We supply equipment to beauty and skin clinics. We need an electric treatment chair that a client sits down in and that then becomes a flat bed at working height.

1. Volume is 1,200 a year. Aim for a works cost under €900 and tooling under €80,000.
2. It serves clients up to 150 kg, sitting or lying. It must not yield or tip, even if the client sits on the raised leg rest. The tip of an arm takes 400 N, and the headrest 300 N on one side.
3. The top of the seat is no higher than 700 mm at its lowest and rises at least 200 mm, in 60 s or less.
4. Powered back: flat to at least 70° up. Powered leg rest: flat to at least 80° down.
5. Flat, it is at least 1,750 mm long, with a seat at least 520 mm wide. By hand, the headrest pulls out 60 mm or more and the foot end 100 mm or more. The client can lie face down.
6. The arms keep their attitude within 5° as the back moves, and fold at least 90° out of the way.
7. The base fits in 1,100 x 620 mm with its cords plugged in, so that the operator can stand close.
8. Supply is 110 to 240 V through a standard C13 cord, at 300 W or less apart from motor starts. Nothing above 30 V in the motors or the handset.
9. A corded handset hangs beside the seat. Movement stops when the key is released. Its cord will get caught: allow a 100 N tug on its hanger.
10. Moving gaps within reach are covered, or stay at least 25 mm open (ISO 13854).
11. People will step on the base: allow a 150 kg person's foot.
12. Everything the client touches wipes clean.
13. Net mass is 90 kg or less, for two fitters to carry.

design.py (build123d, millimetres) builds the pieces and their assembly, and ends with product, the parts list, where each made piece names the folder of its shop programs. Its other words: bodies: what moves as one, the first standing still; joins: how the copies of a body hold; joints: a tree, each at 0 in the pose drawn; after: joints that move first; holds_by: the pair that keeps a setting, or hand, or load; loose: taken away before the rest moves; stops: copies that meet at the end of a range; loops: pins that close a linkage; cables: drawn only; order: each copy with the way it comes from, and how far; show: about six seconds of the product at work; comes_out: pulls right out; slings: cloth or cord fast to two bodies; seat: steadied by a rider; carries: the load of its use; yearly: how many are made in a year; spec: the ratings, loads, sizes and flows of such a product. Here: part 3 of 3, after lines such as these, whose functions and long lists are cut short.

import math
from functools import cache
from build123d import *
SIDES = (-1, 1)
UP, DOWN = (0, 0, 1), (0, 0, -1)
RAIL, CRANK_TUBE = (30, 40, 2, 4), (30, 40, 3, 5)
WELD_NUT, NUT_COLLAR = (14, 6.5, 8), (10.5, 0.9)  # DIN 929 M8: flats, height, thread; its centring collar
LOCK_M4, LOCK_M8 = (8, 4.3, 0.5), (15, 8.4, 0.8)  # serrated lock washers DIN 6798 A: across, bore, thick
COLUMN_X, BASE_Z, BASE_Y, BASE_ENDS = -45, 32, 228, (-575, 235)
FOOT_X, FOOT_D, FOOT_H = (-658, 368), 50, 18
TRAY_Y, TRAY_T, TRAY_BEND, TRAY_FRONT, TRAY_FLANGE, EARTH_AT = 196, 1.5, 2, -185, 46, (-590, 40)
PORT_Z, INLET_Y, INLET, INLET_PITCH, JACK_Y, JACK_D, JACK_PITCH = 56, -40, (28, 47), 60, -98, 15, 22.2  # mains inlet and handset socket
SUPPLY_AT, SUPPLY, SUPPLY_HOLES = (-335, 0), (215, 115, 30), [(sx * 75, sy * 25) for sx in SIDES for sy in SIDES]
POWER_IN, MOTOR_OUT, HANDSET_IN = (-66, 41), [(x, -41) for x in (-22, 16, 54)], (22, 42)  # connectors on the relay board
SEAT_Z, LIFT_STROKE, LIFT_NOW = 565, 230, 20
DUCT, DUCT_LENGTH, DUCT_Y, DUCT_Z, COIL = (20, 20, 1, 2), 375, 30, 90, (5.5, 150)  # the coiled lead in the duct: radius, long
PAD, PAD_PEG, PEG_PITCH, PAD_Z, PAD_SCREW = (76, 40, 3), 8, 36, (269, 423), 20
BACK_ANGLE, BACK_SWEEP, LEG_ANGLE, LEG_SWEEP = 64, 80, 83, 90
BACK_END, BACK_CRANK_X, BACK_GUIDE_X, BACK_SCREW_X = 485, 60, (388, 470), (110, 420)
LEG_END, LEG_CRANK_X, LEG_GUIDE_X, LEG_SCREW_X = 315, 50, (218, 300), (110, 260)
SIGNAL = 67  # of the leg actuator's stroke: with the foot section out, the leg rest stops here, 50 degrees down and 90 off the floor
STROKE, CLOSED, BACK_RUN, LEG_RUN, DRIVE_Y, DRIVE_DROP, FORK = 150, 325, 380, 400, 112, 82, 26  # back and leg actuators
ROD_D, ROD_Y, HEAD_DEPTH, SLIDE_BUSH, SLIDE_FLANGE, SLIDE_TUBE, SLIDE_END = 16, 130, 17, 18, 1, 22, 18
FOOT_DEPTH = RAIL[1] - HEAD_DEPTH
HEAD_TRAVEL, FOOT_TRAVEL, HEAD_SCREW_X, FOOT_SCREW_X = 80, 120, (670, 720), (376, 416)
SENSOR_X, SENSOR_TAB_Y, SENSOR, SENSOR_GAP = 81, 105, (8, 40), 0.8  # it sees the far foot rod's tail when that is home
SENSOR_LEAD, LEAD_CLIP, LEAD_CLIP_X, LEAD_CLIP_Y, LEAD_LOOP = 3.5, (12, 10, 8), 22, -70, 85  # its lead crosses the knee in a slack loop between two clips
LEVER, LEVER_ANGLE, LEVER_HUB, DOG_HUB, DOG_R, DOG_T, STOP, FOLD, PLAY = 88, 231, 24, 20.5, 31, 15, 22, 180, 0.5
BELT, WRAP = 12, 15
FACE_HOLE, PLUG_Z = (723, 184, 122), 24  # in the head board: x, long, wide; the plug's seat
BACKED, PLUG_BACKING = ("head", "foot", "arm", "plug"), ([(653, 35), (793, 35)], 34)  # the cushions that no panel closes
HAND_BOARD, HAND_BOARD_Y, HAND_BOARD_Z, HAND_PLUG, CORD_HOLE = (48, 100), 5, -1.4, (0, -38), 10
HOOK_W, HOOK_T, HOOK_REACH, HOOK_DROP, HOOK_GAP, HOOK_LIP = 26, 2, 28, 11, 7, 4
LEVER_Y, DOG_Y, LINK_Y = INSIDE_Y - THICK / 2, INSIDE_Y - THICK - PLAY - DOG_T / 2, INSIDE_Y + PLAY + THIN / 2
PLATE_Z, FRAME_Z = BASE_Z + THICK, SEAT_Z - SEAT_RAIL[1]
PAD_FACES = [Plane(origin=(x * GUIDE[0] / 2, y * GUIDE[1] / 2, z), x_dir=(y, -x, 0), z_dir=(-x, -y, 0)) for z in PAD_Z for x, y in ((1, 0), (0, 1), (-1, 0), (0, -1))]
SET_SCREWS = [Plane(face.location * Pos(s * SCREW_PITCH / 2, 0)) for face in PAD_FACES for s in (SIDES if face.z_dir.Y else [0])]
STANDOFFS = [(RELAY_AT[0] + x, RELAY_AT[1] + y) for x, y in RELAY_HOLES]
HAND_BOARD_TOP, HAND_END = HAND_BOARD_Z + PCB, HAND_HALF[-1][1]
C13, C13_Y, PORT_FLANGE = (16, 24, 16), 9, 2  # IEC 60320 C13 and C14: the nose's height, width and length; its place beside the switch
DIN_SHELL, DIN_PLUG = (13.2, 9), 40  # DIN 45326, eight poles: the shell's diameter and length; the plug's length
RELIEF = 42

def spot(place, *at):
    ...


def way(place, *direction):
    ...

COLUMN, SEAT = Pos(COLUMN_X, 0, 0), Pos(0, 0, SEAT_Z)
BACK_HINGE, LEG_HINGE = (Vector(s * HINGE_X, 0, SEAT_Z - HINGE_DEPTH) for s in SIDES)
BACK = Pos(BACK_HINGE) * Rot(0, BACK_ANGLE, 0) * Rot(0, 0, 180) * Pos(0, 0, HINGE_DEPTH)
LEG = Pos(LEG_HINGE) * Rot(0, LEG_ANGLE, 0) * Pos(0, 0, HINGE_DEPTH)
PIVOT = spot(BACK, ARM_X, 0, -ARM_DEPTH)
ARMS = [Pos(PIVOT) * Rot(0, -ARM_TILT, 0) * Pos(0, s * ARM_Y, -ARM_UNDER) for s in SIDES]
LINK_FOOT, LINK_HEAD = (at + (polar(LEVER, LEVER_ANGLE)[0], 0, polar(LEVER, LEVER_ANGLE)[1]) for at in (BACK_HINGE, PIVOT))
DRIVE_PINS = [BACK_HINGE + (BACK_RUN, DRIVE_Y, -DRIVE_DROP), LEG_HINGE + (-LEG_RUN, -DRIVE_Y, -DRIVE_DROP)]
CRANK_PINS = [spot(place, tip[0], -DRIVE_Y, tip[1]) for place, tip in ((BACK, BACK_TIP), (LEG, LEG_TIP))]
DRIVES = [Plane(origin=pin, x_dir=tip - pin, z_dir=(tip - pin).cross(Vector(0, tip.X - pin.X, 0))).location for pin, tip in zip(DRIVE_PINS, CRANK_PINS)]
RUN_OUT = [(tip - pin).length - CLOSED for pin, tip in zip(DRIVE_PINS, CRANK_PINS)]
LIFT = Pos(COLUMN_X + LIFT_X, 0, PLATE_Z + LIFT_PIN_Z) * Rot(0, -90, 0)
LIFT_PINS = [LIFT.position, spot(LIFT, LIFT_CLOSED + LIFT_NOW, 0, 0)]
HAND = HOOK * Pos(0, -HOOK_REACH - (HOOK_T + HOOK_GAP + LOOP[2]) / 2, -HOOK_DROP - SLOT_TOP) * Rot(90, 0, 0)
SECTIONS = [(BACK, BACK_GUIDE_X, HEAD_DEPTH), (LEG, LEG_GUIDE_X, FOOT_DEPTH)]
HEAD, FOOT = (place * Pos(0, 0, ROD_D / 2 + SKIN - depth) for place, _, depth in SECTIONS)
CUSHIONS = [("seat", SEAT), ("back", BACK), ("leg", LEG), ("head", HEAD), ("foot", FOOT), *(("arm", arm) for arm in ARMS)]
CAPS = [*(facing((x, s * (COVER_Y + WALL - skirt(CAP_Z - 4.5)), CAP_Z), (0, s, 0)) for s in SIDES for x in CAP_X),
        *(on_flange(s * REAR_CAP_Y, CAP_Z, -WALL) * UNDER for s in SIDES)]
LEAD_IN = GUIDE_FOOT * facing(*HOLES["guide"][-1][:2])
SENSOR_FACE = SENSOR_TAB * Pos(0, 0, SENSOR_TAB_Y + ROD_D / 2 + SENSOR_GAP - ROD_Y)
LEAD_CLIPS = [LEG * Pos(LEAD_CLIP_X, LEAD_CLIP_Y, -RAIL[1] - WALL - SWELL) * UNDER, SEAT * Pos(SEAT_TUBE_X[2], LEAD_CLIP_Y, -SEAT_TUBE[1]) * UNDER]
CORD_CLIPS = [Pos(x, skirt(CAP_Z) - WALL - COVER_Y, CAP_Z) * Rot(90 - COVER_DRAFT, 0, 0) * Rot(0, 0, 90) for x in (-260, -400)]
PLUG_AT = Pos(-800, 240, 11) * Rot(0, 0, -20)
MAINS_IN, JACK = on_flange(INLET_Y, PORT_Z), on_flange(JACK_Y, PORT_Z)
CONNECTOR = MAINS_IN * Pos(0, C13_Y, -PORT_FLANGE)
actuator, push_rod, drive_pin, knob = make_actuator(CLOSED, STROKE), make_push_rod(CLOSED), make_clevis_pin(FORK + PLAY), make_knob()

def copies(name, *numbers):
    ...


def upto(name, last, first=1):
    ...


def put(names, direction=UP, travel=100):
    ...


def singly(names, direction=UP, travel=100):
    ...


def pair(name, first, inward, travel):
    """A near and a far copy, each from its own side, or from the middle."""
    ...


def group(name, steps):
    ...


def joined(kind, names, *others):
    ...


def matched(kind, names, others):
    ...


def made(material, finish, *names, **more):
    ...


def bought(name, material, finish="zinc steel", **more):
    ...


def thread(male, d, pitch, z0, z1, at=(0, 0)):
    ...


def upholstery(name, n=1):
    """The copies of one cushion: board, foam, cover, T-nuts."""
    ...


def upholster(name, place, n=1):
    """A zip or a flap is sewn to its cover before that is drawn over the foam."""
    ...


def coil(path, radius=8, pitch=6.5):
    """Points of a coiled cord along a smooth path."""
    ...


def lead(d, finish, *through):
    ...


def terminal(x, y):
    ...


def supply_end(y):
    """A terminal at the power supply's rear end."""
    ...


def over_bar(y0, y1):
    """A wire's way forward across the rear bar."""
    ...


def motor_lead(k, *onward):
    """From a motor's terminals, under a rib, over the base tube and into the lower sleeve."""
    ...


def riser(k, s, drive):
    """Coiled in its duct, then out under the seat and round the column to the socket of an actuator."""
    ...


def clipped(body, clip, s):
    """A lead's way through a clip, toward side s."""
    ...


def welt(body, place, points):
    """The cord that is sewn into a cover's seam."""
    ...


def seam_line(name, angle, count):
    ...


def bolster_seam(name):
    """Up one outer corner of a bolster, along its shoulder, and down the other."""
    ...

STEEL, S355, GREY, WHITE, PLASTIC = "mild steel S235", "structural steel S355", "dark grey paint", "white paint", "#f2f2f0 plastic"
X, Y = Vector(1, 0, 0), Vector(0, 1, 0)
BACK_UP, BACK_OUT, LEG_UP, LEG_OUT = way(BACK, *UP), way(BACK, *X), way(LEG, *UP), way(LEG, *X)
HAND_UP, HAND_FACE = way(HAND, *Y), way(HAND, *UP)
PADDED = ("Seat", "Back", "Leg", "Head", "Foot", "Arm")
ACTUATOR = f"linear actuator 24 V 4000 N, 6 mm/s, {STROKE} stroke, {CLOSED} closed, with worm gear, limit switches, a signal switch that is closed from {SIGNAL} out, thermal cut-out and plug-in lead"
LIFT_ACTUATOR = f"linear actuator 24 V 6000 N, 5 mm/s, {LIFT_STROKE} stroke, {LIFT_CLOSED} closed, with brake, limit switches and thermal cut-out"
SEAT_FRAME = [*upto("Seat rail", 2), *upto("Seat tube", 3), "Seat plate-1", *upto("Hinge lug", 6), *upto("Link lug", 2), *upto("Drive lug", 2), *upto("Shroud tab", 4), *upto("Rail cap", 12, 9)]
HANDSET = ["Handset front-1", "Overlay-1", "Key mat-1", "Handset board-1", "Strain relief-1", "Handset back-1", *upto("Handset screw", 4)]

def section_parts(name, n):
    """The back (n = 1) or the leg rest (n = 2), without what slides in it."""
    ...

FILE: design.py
def section_joins(name, n):
    rails, (guides, slides, eyes) = upto(f"{name} rail", 2), (copies(piece, 2 * n - 1, 2 * n) for piece in ("Guide tube", "Slide tube", "Hinge eye"))
    return [*joined("weld", [f"Crank tube-{n}", *guides], *rails), *joined("weld", f"{name} crank-1", f"Crank tube-{n}"), *matched("weld", eyes, rails),
            *joined("weld", f"Clamp nut-{n}", guides[0]), *matched("press", upto("Hinge bush", 4 * n, 4 * n - 3), sorted(2 * eyes)),
            *joined("weld", slides, *guides), *matched("press", upto("Slide bush", 4 * n, 4 * n - 3), sorted(2 * slides)), *matched("weld", upto("Rail cap", 4 * n, 4 * n - 3), sorted(2 * rails))]


def bushes(name, first):
    return [put(f"{name}-{first + k}", (0, SIDES[k % 2], 0), 20) for k in range(4)]

def section_steps(name, n, up, out, welded, fitted=()):
    """Welded, bushed, and fitted with its slide rods."""
    rods = "Head rod" if n == 1 else "Foot rod"
    return group(f"{name.lower()} frame", [
        put(f"{name} rail-1"), *singly([f"Crank tube-{n}", *copies("Guide tube", 2 * n - 1, 2 * n)], Y), put(f"{name} rail-2", Y), put(f"{name} crank-1", -up),
        *pair("Hinge eye", 2 * n - 1, False, 50), *welded, put(copies("Slide tube", 2 * n - 1, 2 * n), out, 130), put(f"Clamp nut-{n}", -up, 20),
        *(put(upto("Rail cap", 4 * n, 4 * n - 3)[k::2], s * out, 15) for k, s in enumerate(SIDES)),
        *bushes("Hinge bush", 4 * n - 3), *(put(upto("Slide bush", 4 * n, 4 * n - 3)[k::2], s * out, 15) for k, s in enumerate(SIDES)), *fitted,
        put(upto(rods, 2), out, 260), put(copies("Stop screw", 2 * n - 1, 2 * n), -up, 20)])


def slider(name, n):
    return [*upto(f"{name} rod", 2), *copies("Stop screw", 2 * n - 1, 2 * n), *upto("Rod screw", 4 * n, 4 * n - 3), *upholstery(name), f"{name} backing-1"]


def drive_pin(n):
    return [{"put": [f"Drive pin-{n}"], "path": [50 * Y, (0, 0, 60)]} if n == 1 else put(f"Drive pin-{n}", Y, 32), put(f"Clip-{n}", -X, 15)]


def arm_steps(n, s):
    """The spigot goes through its socket, and takes lever and dog inside the frame."""
    return [group(f"arm {n}", [put(f"Arm bracket-{n}"), put(f"Spigot-{n}", -s * Y, 20)]), put(f"@arm {n}", s * Y, 80),
            group(f"lever {n}", [put(f"Lever-{n}"), put(f"Stop block-{n}", -s * Y, 20)]), put(f"@lever {n}", -s * Y, 25),
            *singly([f"Dog-{n}", f"Dog washer-{n}", f"Dog lock washer-{n}", f"Dog screw-{n}"], -s * Y, 17)]


def link_steps(n, s):
    return [put(f"Link-{n}", -BACK_UP, 60), put([f"Link pin-{n}", f"Lever pin-{n}"], s * Y, 20), put(copies("Clip", 6 + n, 8 + n), -X, 15)]


def panel_steps(name, n, up):
    return [put(upto("Cushion screw", 4 * n + 4, 4 * n + 1), -up, 60), put(f"{name} panel-1", -up, 110), *(put(upto(piece, 4 * n, 4 * n - 3), -up, 20) for piece in ("Panel washer", "Panel screw"))]


product = {
    "name": "Electric treatment chair",
    "yearly": 1200,
    "pieces": {
        **made(STEEL, GREY, "Base tube", "Rear bar", "Deck rib", "Base plate", "Lift lug", "Flange", "Ram", "Top plate"),
        **made(S355, GREY, "Base rail", "Base toe", "Column guide"),
        **made(STEEL, WHITE, "Seat rail", "Seat tube", "Seat plate", "Hinge lug", "Drive lug", "Shroud tab", "Back rail", "Leg rail", "Crank tube",
               "Back crank", "Leg crank", "Hinge eye", "Socket eye", "Slide tube", "Sensor tab"),
        **made(S355, WHITE, "Guide tube", "Arm bracket", "Spigot", "Link", "Link lug", "Handset hook"),
        **made(S355, "zinc steel", "Lever", "Stop block", "Dog", "Pad backer"),
        **made("steel C45", "chrome", "Head rod"),
        **made("alloy steel 42CrMo4", "chrome", "Foot rod"),  # quenched and tempered
        **made("steel DC01", GREY, "Control tray"),
        **made("steel DC01", WHITE, "Rail cap"),
        **made("aluminium 6063-T6", WHITE, "Lower sleeve", "Upper sleeve"),
        **made("ABS", PLASTIC, "Front cover", "Rear cover", "Cover tab", "Shroud", "Back panel", "Leg panel", "Handset front", "Handset back"),
        **made("acetal (POM)", "black plastic", "Slide pad"),
        **made("plywood", "plywood", *(f"{name} board" for name in PADDED[:-1])),
        **made("beech", "beech", "Arm board"),
        **made("foam", "#ece6d2 plastic", *(f"{name} foam" for name in (*PADDED, "Plug"))),
        **made("fabric", "#fafaf8 plastic", *(f"{name} cover" for name in (*PADDED, "Plug")), *(f"{name.title()} backing" for name in BACKED), "Knee flap"),
        **made("silicone", "dark grey plastic", "Key mat"),
        **made("PET", "#b9b9b9 plastic", "Overlay"),
        **made("FR4", "green plastic", "Relay board", "Handset board"),
        "Lift actuator": bought(LIFT_ACTUATOR, "PA6-GF30", "black plastic", grams=1900),
        "Lift rod": bought(LIFT_ACTUATOR, "stainless steel 304", "chrome", grams=600),
        "Actuator": bought(ACTUATOR, "PA6-GF30", "black plastic", grams=1400),
        "Push rod": bought(ACTUATOR, "stainless steel 304", "chrome", grams=350),
        "Power supply": bought("enclosed power supply, 100-240 V in, 24 V 200 W out and twice that for motor starts, with fuse, overheat cut-out and covered terminals", "aluminium 5052-H32", "aluminium",
                               grams=700, threads=[thread(False, 4, 0.7, 0, 6, at) for at in SUPPLY_HOLES]),
        "Mains plug": bought("earthed mains plug, moulded on a 3 x 0.75 cord", "PVC", PLASTIC, grams=50),
        "Mains connector": bought("angled IEC 60320 C13 connector, moulded on the mains cord", "PVC", PLASTIC, grams=30),
        "Mains inlet": bought("IEC 60320 C14 inlet 250 V 10 A, with two-pole switch, fuse T4A and insulating boot", "PA6-GF30 V0", "black plastic", grams=35),
        "Handset socket": bought("panel socket DIN 45326, 8 poles", "PBT-GF30", "black plastic", grams=8),
        "Handset plug": bought("plug DIN 45326, 8 poles, moulded on the handset's cord", "PVC", PLASTIC, grams=12),
        "Foot sensor": bought("inductive proximity switch M8 x 1, 2 mm, two-wire, normally open, 10-30 V 100 mA", "stainless steel 304", "chrome", grams=12, threads=[thread(True, 8, 1, 0, SENSOR[1])]),
        "Strain relief": bought("strain relief, moulded on a coiled 8-core cord", "TPE", PLASTIC),
        "Foot": bought("levelling foot 50, steel with a rubber sole, M10 x 25", STEEL, "black rubber", grams=70, threads=[thread(True, 10, 1.5, FOOT_H, FOOT_H + 25)]),
        **{name: bought("weld nut DIN 929 M8", STEEL, paint, threads=[thread(False, 8, 1.25, -NUT_COLLAR[1], WELD_NUT[1])]) for name, paint in (("Clamp nut", WHITE), ("Guide nut", GREY))},
        "Clamp knob": bought("star knob with steel stud M8 x 30 and brass tip", "PA6", "black plastic", grams=35, threads=[thread(True, 8, 1.25, 2, 30)]),
        "Hinge bolt": bought("shoulder screw ISO 7379 12 x 50", "alloy steel 42CrMo4", threads=[thread(True, 10, 1.5, -50, -66)]),
        "T-nut": bought("pronged T-nut M6 x 9", STEEL, threads=[thread(False, 6, 1, 1.3, -9)]),
        "Hinge bush": bought("flanged plain bearing 12 x 14 x 15", "acetal (POM)", "black plastic"),
        "Slide bush": bought("flanged plain bearing 16 x 18 x 12", "acetal (POM)", "black plastic"),
        "Socket bush": bought("flanged plain bearing 25 x 28 x 16.5", "acetal (POM)", "black plastic"),
        **{name: bought("grooved clevis pin 10", "steel C45") for name in ("Drive pin", "Link pin", "Lever pin")},
        "Sleeve grommet": bought("grommet for a 24 hole in 2.5 sheet", "rubber", "light grey rubber"),
        "Lead duct": bought(f"self-adhesive cable trunking 20 x 20, cut to {DUCT_LENGTH}", "PVC", PLASTIC),
        "Lead clip": bought(f"self-adhesive cable clip for a {SENSOR_LEAD} lead", "PA6", PLASTIC),
        "Cord clip": bought("self-adhesive cable clip for a 5 lead", "PA6", PLASTIC),
        "Column brush": bought("self-adhesive flexible strip brush with soft nylon bristles, cut to length", "PA6", "black plastic"),
        "Guide grommet": bought("push-in rubber bush for a 12 hole", "rubber", "black rubber"),
        "Buffer": bought("self-adhesive rubber buffer 25 x 30", "rubber", "black rubber"),
        "Panel washer": bought("large washer ISO 7093, 5.3 bore", STEEL),
        "Dog washer": bought("large washer ISO 7093, 8.4 bore", STEEL),
        **{name: bought(f"serrated lock washer DIN 6798 A, {size[1]} bore", "spring steel") for name, size in (("Earth washer", LOCK_M4), ("Lock washer", LOCK_M4), ("Dog lock washer", LOCK_M8))},
        "Earth lug": bought("ring terminal, 4.3 bore", "brass C260", "brass"),
        "Screw cap": bought("push-on screw cap 22", "PP", PLASTIC),
        "Zip": bought("coil zip, cut to length", "fabric", "#e0e0de plastic"),
        **{name: {"bought": size} for name, size in {
            "Standoff": "STANDOFF M3x8", "Board screw": "ISO7045 M3x6", "Small screw": "ISO7380 M4x10", "Earth stud": "STUD M4x12", "Earth nut": "ISO4032 M4",
            "Port screw": "TAPPING 2.9x9.5", "Sensor nut": "ISO4035 M8x1", "Cover screw": "TAPPING 4.8x16", "Shroud screw": "ISO7045 M5x12", "Stop screw": "ISO4762 M5x12",
            "Pad screw": f"ISO4026 M8x{PAD_SCREW}", "Pad nut": "ISO4035 M8", "Column bolt": "ISO4017 M10x20", "Clip": "DIN6799 8", "Hinge nut": "ISO7040 M10",
            "Rod screw": "ISO7380 M6x30", "Panel screw": "TAPPING 4.8x13", "Cushion screw": "ISO7380 M6x12",
            "Lock nut": "ISO4035 M10", "Arm screw": "ISO7380 M6x30", "Supply screw": "ISO7380 M4x6", "Column washer": "ISO7089 M10",
            "Dog screw": "ISO4762 M8x16", "Handset screw": "TAPPING 2.9x9.5"}.items()},
    },
    "bodies": {
        "base": ["Base plate-1"],
        "seat": [*SEAT_FRAME, "Ram-1", "Top plate-1", "Lift lug-2", "Upper sleeve-1", *copies("Small screw", 3, 4), *copies("Lock washer", 7, 8), *upto("Column bolt", 8, 5), *upto("Column washer", 8, 5),
                 *copies("Drive pin", 2, 3, 5), *copies("Clip", 2, 3, 5, 7, 8), *upto("Link pin", 2), *upto("Hinge bolt", 4), *upto("Hinge nut", 4), "Shroud-1",
                 "Column brush-1", *upto("Shroud screw", 4), *upto("Cushion screw", 4), *copies("Sleeve grommet", 2, 3), *upholstery("Seat"), "Knee flap-1", "Handset hook-1", "Lead clip-2", *HANDSET],
        "back": [*section_parts("Back", 1), *upto("Socket eye", 2), *upto("Socket bush", 4), "Drive pin-4", "Clip-4"],
        "leg rest": [*section_parts("Leg", 2), "Drive pin-6", "Clip-6", "Sensor tab-1", "Foot sensor-1", *upto("Sensor nut", 2), "Lead clip-1"],
        "headrest": slider("Head", 1), "foot section": slider("Foot", 2), "face plug": ["Plug foam-1", "Plug cover-1", "Plug backing-1"],
        **{f"{name} {part}": [f"{piece}-{n}"] for n, name in ((1, "back"), (2, "leg")) for part, piece in (("motor", "Actuator"), ("rod", "Push rod"), ("knob", "Clamp knob"))},
        **{f"{side} arm": [*(f"{name}-{n}" for name in ("Arm bracket", "Spigot", "Dog", "Dog washer", "Dog lock washer", "Dog screw", "Zip", "Arm backing")), *copies("Arm screw", 2 * n - 1, 2 * n), *upholstery("Arm", n)]
           for n, side in ((1, "near"), (2, "far"))},
        **{f"{side} lever": [f"Lever-{n}", f"Stop block-{n}", f"Lever pin-{n}", f"Clip-{8 + n}"] for n, side in ((1, "near"), (2, "far"))},
        "near link": ["Link-1"], "far link": ["Link-2"], "lift motor": ["Lift actuator-1"], "lift rod": ["Lift rod-1"],
    },
    "joins": [  # welds are MIG
        *joined("weld", [*upto("Base tube", 2), "Rear bar-1"], *upto("Base rail", 2)), *joined("weld", "Base plate-1", *upto("Base tube", 2), "Lift lug-1"),
        *joined("weld", ["Control tray-1", *upto("Deck rib", 2)], "Rear bar-1", "Base tube-1"), *matched("weld", upto("Base toe", 4), copies("Base rail", 1, 1, 2, 2)),
        *matched("glue", upto("Buffer", 6), copies("Base rail", 1, 1, 2, 2) + 2 * ["Rear bar-1"]), *matched("glue", upto("Cover tab", 4), 2 * ["Rear cover-1"] + 2 * ["Front cover-1"]),
        *joined("press", [*upto("Standoff", len(STANDOFFS)), "Earth stud-1"], "Control tray-1"), *matched("press", upto("Screw cap", 6), upto("Cover screw", 6)),
        *matched("press", ["Mains connector-1", "Handset plug-1"], ["Mains inlet-1", "Handset socket-1"]),
        *joined("weld", ["Flange-1", *upto("Guide nut", len(SET_SCREWS))], "Column guide-1"), *joined("glue", upto("Lead duct", 2), "Column guide-1"),
        *joined("press", "Guide grommet-1", "Column guide-1"), *joined("weld", "Top plate-1", "Ram-1", "Lift lug-2"),
        *joined("weld", upto("Seat tube", 3), *upto("Seat rail", 2)), *joined("weld", "Seat plate-1", "Seat tube-1", "Seat tube-2", *upto("Drive lug", 2)), *joined("weld", "Drive lug-1", "Seat tube-2"),
        *matched("weld", [*upto("Hinge lug", 6), *upto("Link lug", 2), *upto("Shroud tab", 4), *upto("Rail cap", 12, 9)], 8 * upto("Seat rail", 2)),
        *section_joins("Back", 1), *section_joins("Leg", 2), *joined("weld", "Sensor tab-1", "Crank tube-2"), *joined("glue", "Column brush-1", "Shroud-1"), *joined("glue", upto("Cord clip", 2), "Rear cover-1"), *matched("glue", upto("Lead clip", 2), ["Leg panel-1", "Seat tube-3"]),
        *matched("weld", upto("Socket eye", 2), upto("Back rail", 2)), *matched("press", upto("Socket bush", 4), copies("Socket eye", 1, 1, 2, 2)),
        *matched("weld", upto("Spigot", 2), upto("Arm bracket", 2)), *matched("weld", upto("Stop block", 2), upto("Lever", 2)),
        *matched("snap", upto("Clip", 10), [*upto("Drive pin", 6), *upto("Link pin", 2), *upto("Lever pin", 2)]),
        *(join for board, foam, cover, *nuts in [*map(upholstery, PADDED), upholstery("Arm", 2)]
          for join in (*joined("press", nuts, board), *joined("glue", [foam, cover], board), [cover, foam, "glue"])),
        *matched("glue", ["Head backing-1", "Foot backing-1", *upto("Arm backing", 2)], ["Head board-1", "Foot board-1", *upto("Arm board", 2)]),
        *joined("glue", "Plug cover-1", "Plug foam-1", "Plug backing-1"), *matched("sew", upto("Zip", 2), upto("Arm cover", 2)),
        *joined("sew", "Knee flap-1", "Seat cover-1", "Leg cover-1"),
        *joined("glue", "Overlay-1", "Handset front-1"), *joined("rests", "Handset back-1", "Handset hook-1"),  # the handset lifts off its hook for use
    ],
    "joints": [
        {"name": "column", "type": "slide", "on": "base", "moves": "seat", "at": (COLUMN_X, 0, FRAME_Z), "axis": UP},
        {"name": "lift motor", "type": "hinge", "on": "base", "moves": "lift motor", "at": LIFT_PINS[0], "axis": Y},
        {"name": "lift", "type": "slide", "on": "lift motor", "moves": "lift rod", "at": LIFT_PINS[1], "axis": UP, "range": [-LIFT_NOW, LIFT_STROKE - LIFT_NOW], "holds_by": ["Lift actuator-1", "Lift rod-1"]},
        *(joint for n, name, body, hinge in ((1, "back", "back", BACK_HINGE), (2, "leg", "leg rest", LEG_HINGE)) for joint in (
            {"name": f"{name} hinge", "type": "hinge", "on": "seat", "moves": body, "at": hinge, "axis": Y},
            {"name": f"{name} motor", "type": "hinge", "on": "seat", "moves": f"{name} motor", "at": DRIVE_PINS[n - 1], "axis": Y},
            {"name": f"{name} drive", "type": "slide", "on": f"{name} motor", "moves": f"{name} rod", "at": CRANK_PINS[n - 1], "axis": way(DRIVES[n - 1], *X),
             "range": [-RUN_OUT[n - 1], STROKE - RUN_OUT[n - 1]], "holds_by": [f"Actuator-{n}", f"Push rod-{n}"]})),
        *({"name": f"{name} knob", "type": "screw", "on": body, "moves": f"{name} knob", "at": spot(place, xs[0], ROD_Y, -RAIL[1]), "axis": way(place, *DOWN), "pitch": 1.25,
           "range": [0, 360 * math.ceil((RAIL[1] + WELD_NUT[1] - depth - ROD_D / 2) / 1.25)], "comes_out": True} for name, body, (place, xs, depth) in zip(("back", "leg"), ("back", "leg rest"), SECTIONS)),
        {"name": "headrest", "type": "slide", "on": "back", "moves": "headrest", "at": spot(BACK, BACK_END, ROD_Y, -HEAD_DEPTH), "axis": BACK_OUT, "range": [0, HEAD_TRAVEL],
         "after": {"back knob": 360}, "holds_by": ["Clamp knob-1", "Head rod-2"]},
        # While the foot section is out, its sensor and the leg actuator's signal switch stop both "down" relays short of the floor
        {"name": "foot section", "type": "slide", "on": "leg rest", "moves": "foot section", "at": spot(LEG, LEG_END, ROD_Y, -FOOT_DEPTH), "axis": LEG_OUT, "range": [0, FOOT_TRAVEL],
         "after": {"leg knob": 360, "leg drive": SIGNAL - RUN_OUT[1]}, "holds_by": ["Clamp knob-2", "Foot rod-2"]},
        {"name": "face plug", "type": "slide", "on": "headrest", "moves": "face plug", "at": spot(HEAD, FACE_HOLE[0], 0, PLUG_Z + BELT), "axis": BACK_UP, "range": [0, 110], "loose": True},
        *(joint for s, side in zip(SIDES, ("near", "far")) for joint in (
            {"name": f"{side} lever", "type": "hinge", "on": "back", "moves": f"{side} lever", "at": PIVOT + s * LEVER_Y * Y, "axis": Y},
            {"name": f"{side} fold", "type": "hinge", "on": f"{side} lever", "moves": f"{side} arm", "at": PIVOT + s * LEVER_Y * Y, "axis": -Y, "range": [0, FOLD], "holds_by": "hand"},
            {"name": f"{side} link", "type": "hinge", "on": "seat", "moves": f"{side} link", "at": LINK_FOOT + s * LINK_Y * Y, "axis": Y})),
    ],
    "loops": [
        {"between": ["lift rod", "seat"], "at": LIFT_PINS[1], "axis": Y},
        {"between": ["back rod", "back"], "at": CRANK_PINS[0], "axis": Y}, {"between": ["leg rod", "leg rest"], "at": CRANK_PINS[1], "axis": Y},
        *({"between": [f"{side} link", f"{side} lever"], "at": LINK_HEAD + s * LINK_Y * Y, "axis": Y} for s, side in zip(SIDES, ("near", "far"))),
    ],

    "stops": [  # an actuator's limit switches end its stroke just before its nut lands
        *({"joint": "lift", "at": at, "between": ["Lift rod-1", "Lift actuator-1"]} for at in (-LIFT_NOW, LIFT_STROKE - LIFT_NOW)),
        *({"joint": f"{name} drive", "at": at - RUN_OUT[n - 1], "between": [f"Push rod-{n}", f"Actuator-{n}"]} for n, name in ((1, "back"), (2, "leg")) for at in (0, STROKE)),
        {"joint": "headrest", "at": 0, "between": ["Head cover-1", "Back cover-1"]}, {"joint": "headrest", "at": HEAD_TRAVEL, "between": ["Stop screw-1", "Slide bush-1"]},
        {"joint": "foot section", "at": 0, "between": ["Foot cover-1", "Leg cover-1"]}, {"joint": "foot section", "at": FOOT_TRAVEL, "between": ["Stop screw-3", "Slide bush-5"]},
        *({"joint": f"{side} fold", "at": at, "between": [f"Dog-{n}", f"Stop block-{n}"]} for n, side in ((1, "near"), (2, "far")) for at in (0, FOLD)),
    ],
    "slings": [["Knee flap-1", "seat", "leg rest"]],

    "cables": [
        lead(7, "light grey rubber", ("base", spot(CONNECTOR, -30, 0, -22), UP), ("base", (-656, -18, 116), (-0.3, 0.7, 1)), ("base", (-660, 35, 136), Y), ("base", (-655, 110, 75), (-0.3, 0.8, -1.1)),
             ("base", (-692, 165, 6), (-0.8, 0.6, 0)), ("base", spot(PLUG_AT, 40, 0, 0), way(PLUG_AT, *-X))),
        lead(7, "light grey rubber", supply_end(20), *((body, at, -Vector(to)) for body, at, to in over_bar(INLET_Y, 15)[::-1]), ("base", spot(MAINS_IN, -INLET[0] / 2, 0, 28), DOWN)),
        lead(2.5, "#7fb320 rubber", ("base", spot(MAINS_IN, 0, INLET[1] / 2, 28), Y), ("base", (EARTH_AT[0], EARTH_AT[1] - 5, BASE_Z + 1.5), (0, 1, -1))),
        *(lead(2.5, colour, supply_end(-36 - 2 * dx), ("base", (-456 - dx, -55, 50), -Y), ("base", (-432, -68 + dx, 49), X), ("base", terminal(POWER_IN[0] + dx, POWER_IN[1]), -Y))
          for dx, colour in ((-2.5, "red rubber"), (2.5, "black rubber"))),
        lead(5, "black rubber", ("base", spot(JACK, 0, 0, 16), X), ("base", (-582, JACK_Y, 78), UP), *over_bar(JACK_Y, JACK_Y), ("base", (-380, -92, 80), X), ("base", terminal(*HANDSET_IN), DOWN)),
        motor_lead(0, ("base", LEAD_IN.position - 4 * X, X), ("base", LEAD_IN.position + 16 * X, X), ("base", spot(LIFT, 36, 18, 11), UP)),
        riser(1, 1, "back motor"), riser(2, -1, "leg motor"),
        lead(SENSOR_LEAD, "black rubber", ("leg rest", spot(SENSOR_FACE, 0, 0, SENSOR[1]), -Y), ("leg rest", spot(LEG, 90, -80, -18), -Y), ("leg rest", spot(LEG, 90, -104, -42), -LEG_UP),
             ("leg rest", spot(LEG, 66, -102, -60), -LEG_OUT), *clipped("leg rest", LEAD_CLIPS[0], 1), ("seat", (240, LEAD_CLIP_Y + LEAD_LOOP, 525), -X), *clipped("seat", LEAD_CLIPS[1], -1),
             ("seat", (130, -140, 500), -X), ("leg motor", spot(DRIVES[1], 80, -12, 27), way(DRIVES[1], *DOWN))),
        lead(5, PLASTIC, ("seat", spot(HAND, *HAND_PLUG, HAND_BOARD_TOP + 2), -HAND_UP), ("seat", spot(HAND, 0, HAND_END, 0), -HAND_UP), ("seat", spot(HAND, 0, HAND_END - RELIEF, 0), -HAND_UP),
             ("base", (88, -302, 205), DOWN), ("base", (98, -303, 150), DOWN),
             *coil([(84, -300, 112), (78, -300, 70), (48, -298, 27), (-20, -290, 13), (-110, -288, 12), (-190, -288, 12)]),
             ("base", (-222, -279, 32), (-1, 0.2, 0.5)), *(("base", spot(clip, 0, 0, LEAD_CLIP[2] / 2) + k * LEAD_CLIP[1] / 2 * X, -X) for clip in CORD_CLIPS for k in (1, -1)),
             ("base", (-450, -280, 14), (-1, 0.2, -0.5)), ("base", (-505, -245, 8), (-0.3, 1, 0)),
             ("base", (-535, -170, 4), (-1, 1, 0)), ("base", (-660, -110, 5), (-1, 0.2, 0.1)), ("base", (-686, -101, 35), UP), ("base", spot(JACK, 0, 0, -PORT_FLANGE - DIN_PLUG), X)),
        *(welt(body, place, [(x, s * y, z) for x, y, z in bolster_seam(name)]) for name, body, place in
          (("seat", "seat", SEAT), ("back", "back", BACK), ("leg", "leg rest", LEG), ("foot", "foot section", FOOT)) for s in SIDES),
        welt("headrest", HEAD, seam_line("head", 3, 32)),
    ],
    "order": [
        put("Base rail-1"), *singly(["Rear bar-1", *upto("Base tube", 2)], Y), put("Base rail-2", Y), put("Base plate-1"), put("Lift lug-1"), put(upto("Base toe", 4), DOWN, 45), put(upto("Deck rib", 2)),
        group("tray", [put("Control tray-1"), put([*upto("Standoff", len(STANDOFFS)), "Earth stud-1"], DOWN, 20)]), put("@tray", DOWN), put(upto("Buffer", 6)),
        put(upto("Foot", 4), DOWN, 40), put(upto("Lock nut", 4), UP, 20),
        put("Relay board-1"), put(upto("Board screw", len(STANDOFFS))), put("Power supply-1"), *(put(upto(name, 4), DOWN, 20) for name in ("Lock washer", "Supply screw")),
        *singly(["Earth lug-1", "Earth washer-1", "Earth nut-1"]),
        put(["Mains inlet-1", "Handset socket-1"], way(JACK, *DOWN), 40), put(upto("Port screw", 4), way(JACK, *DOWN), 15),
        put(["Lift actuator-1", "Lift rod-1"]), *drive_pin(1),
        group("column", [
            put("Flange-1"), put("Column guide-1"), *(put(f"Guide nut-{k + 1}", -face.z_dir, 20) for k, face in enumerate(SET_SCREWS)), put(upto("Lead duct", 2), -X, 30),
            put("Guide grommet-1", -X, 15), group("ram", [put("Ram-1"), put("Top plate-1"), put("Lift lug-2")]),
            *({"put": [f"{name}-{k + 1}"], "path": [face.z_dir * 14, (0, 0, 220)]} for k, face in enumerate(PAD_FACES) for name in ("Pad backer", "Slide pad")), put("@ram", UP, 450),
            *(put(f"{name}-{k + 1}", -face.z_dir, 20) for name in ("Pad screw", "Pad nut") for k, face in enumerate(SET_SCREWS)),
            put("Upper sleeve-1", UP, 380), *pair("Lock washer", 7, False, 20), *pair("Small screw", 3, False, 20),
            put("Lower sleeve-1", DOWN, 400), *pair("Lock washer", 5, False, 20), *pair("Small screw", 1, False, 20),
            put(upto("Sleeve grommet", 3), -X, 15)]),
        put("@column", UP, 540), put(upto("Column washer", 4), DOWN, 10), put(upto("Column bolt", 4), DOWN, 25), *drive_pin(2),
        *(group(f"{name.lower()} cover", [put(f"{name} cover-1"), put(copies("Cover tab", n, n + 1), DOWN, 40)]) for name, n in (("Rear", 1), ("Front", 3))),
        {"put": ["@rear cover"], "path": [(0, 0, 110), (-200, 0, 0)]}, {"put": ["@front cover"], "path": [(0, 0, 30), (400, 0, 0)]}, put(upto("Cord clip", 2), -Y, 20), *(put(f"{name}-{k + 1}", way(place, *UP), 20) for name in ("Cover screw", "Screw cap") for k, place in enumerate(CAPS)),
        group("seat frame", [put("Seat rail-1"), *singly(upto("Seat tube", 3), Y), put("Seat rail-2", Y), put("Seat plate-1"), put(upto("Drive lug", 2), DOWN),
                             put(copies("Rail cap", 9, 10), -X, 15), put(copies("Rail cap", 11, 12), X, 15), put(SEAT_FRAME[6:14]), put(upto("Shroud tab", 4))]),
        section_steps("Back", 1, BACK_UP, BACK_OUT, pair("Socket eye", 1, False, 50)), section_steps("Leg", 2, LEG_UP, LEG_OUT, [put("Sensor tab-1", LEG_OUT, 30)], [put("Foot sensor-1", -Y, 30), put("Sensor nut-1", Y, 20), put("Sensor nut-2", -Y, 30)]),
        *(upholster(name, place) for name, (_, place) in zip(PADDED, CUSHIONS)), upholster("Arm", ARMS[1], 2),
        group("leg rest", [put("@leg frame"), put("@leg cushion 1", LEG_UP), put("@foot cushion 1", LEG_UP + LEG_OUT), put(upto("Rod screw", 8, 5), -LEG_UP, 30), *panel_steps("Leg", 2, LEG_UP), put("Lead clip-1", -LEG_UP, 20)]),
        group("top", [
            put("@seat frame"), put("@back frame", -X), put("@leg rest", X), *bushes("Socket bush", 1),
            *pair("Hinge bolt", 1, False, 70), *pair("Hinge bolt", 3, False, 70), *pair("Hinge nut", 1, True, 20), *pair("Hinge nut", 3, True, 20),
            *(step for n in (1, 2) for step in (put([f"Actuator-{n}", f"Push rod-{n}"], DOWN), *drive_pin(2 * n + 1), *drive_pin(2 * n + 2))),
            put("Lead clip-2", DOWN, 20), group("shroud", [put("Shroud-1"), put("Column brush-1", UP, 220)]), put("@shroud", DOWN, 220), put("Handset hook-1", DOWN, 20), put(upto("Shroud screw", 4), DOWN, 20)]),
        put("@top", UP, 200), put(upto("Column washer", 8, 5), UP, 10), put(upto("Column bolt", 8, 5), UP, 25),
        put("@seat cushion 1"), *({"put": copies("Cushion screw", n, n + 2), "path": [(0, 0, -220), s * 200 * Y]} for n, s in enumerate(SIDES, 1)),
        *arm_steps(1, -1), *arm_steps(2, 1), put("@back cushion 1", BACK_UP + BACK_OUT), put("@head cushion 1", BACK_UP + BACK_OUT), put(upto("Rod screw", 4), -BACK_UP, 30),
        *panel_steps("Back", 1, BACK_UP), *link_steps(1, -1), *link_steps(2, 1), put("Clamp knob-1", -BACK_UP, 30), put("Clamp knob-2", -LEG_UP, 30),
        *(step for n, arm in enumerate(ARMS, 1) for step in (put(f"@arm cushion {n}", way(arm, *UP)), put(copies("Arm screw", 2 * n - 1, 2 * n), way(arm, *DOWN), 35))),
        group("plug", [put("Plug foam-1"), put("Plug cover-1", BACK_UP, 110), put("Plug backing-1", -BACK_UP, 20)]), put("@plug", BACK_UP, 110),
        group("handset", [put(HANDSET[0]), put(HANDSET[1], HAND_FACE, 10), *singly(HANDSET[2:6], -HAND_FACE, 30), put(HANDSET[6:], -HAND_FACE, 30)]),
        {"put": ["@handset"], "path": [HAND_UP * (HOOK_LIP + 0.4), HAND_FACE * 40]},
        put(["Handset plug-1", "Mains connector-1"], way(JACK, *DOWN), 20), put("Mains plug-1"),
    ],
    "show": [
        {"move": {"back drive": -RUN_OUT[0], "leg drive": STROKE - RUN_OUT[1]}, "seconds": 2},
        {"move": {"lift": LIFT_STROKE - LIFT_NOW}, "seconds": 1.5},
        {"move": {"lift": 0, "back drive": 0, "leg drive": 0}, "seconds": 2},
        {"move": {"near fold": 100}, "seconds": 0.7}, {"move": {"near fold": 0}, "seconds": 0.7},
    ],
    "carries": [{"on": ["Seat cover-1"], "newtons": 1500}],
    "spec": {
        "volts": 230, "watts": 200,
        # The moments are the client's with the section flat; they fall with the cosine of its angle
        "work": [{"drive": "lift", "by": "motor", "out": "column", "travel": LIFT_STROKE, "newtons": 1500, "rated": 6000},
                 {"drive": "back drive", "by": "motor", "out": "back hinge", "travel": BACK_SWEEP, "newtons": 300000, "rated": 4000},
                 {"drive": "leg drive", "by": "motor", "out": "leg hinge", "travel": LEG_SWEEP, "newtons": 130000, "rated": 4000}],
        "loads": [{"on": "Arm cover-1", "newtons": 400, "way": DOWN, "at": spot(ARMS[0], 400, 0, 70)},
                  {"on": "Head cover-1", "newtons": 300, "way": -BACK_UP, "at": spot(HEAD, FACE_HOLE[0], ROD_Y, 70)}],
    },
}
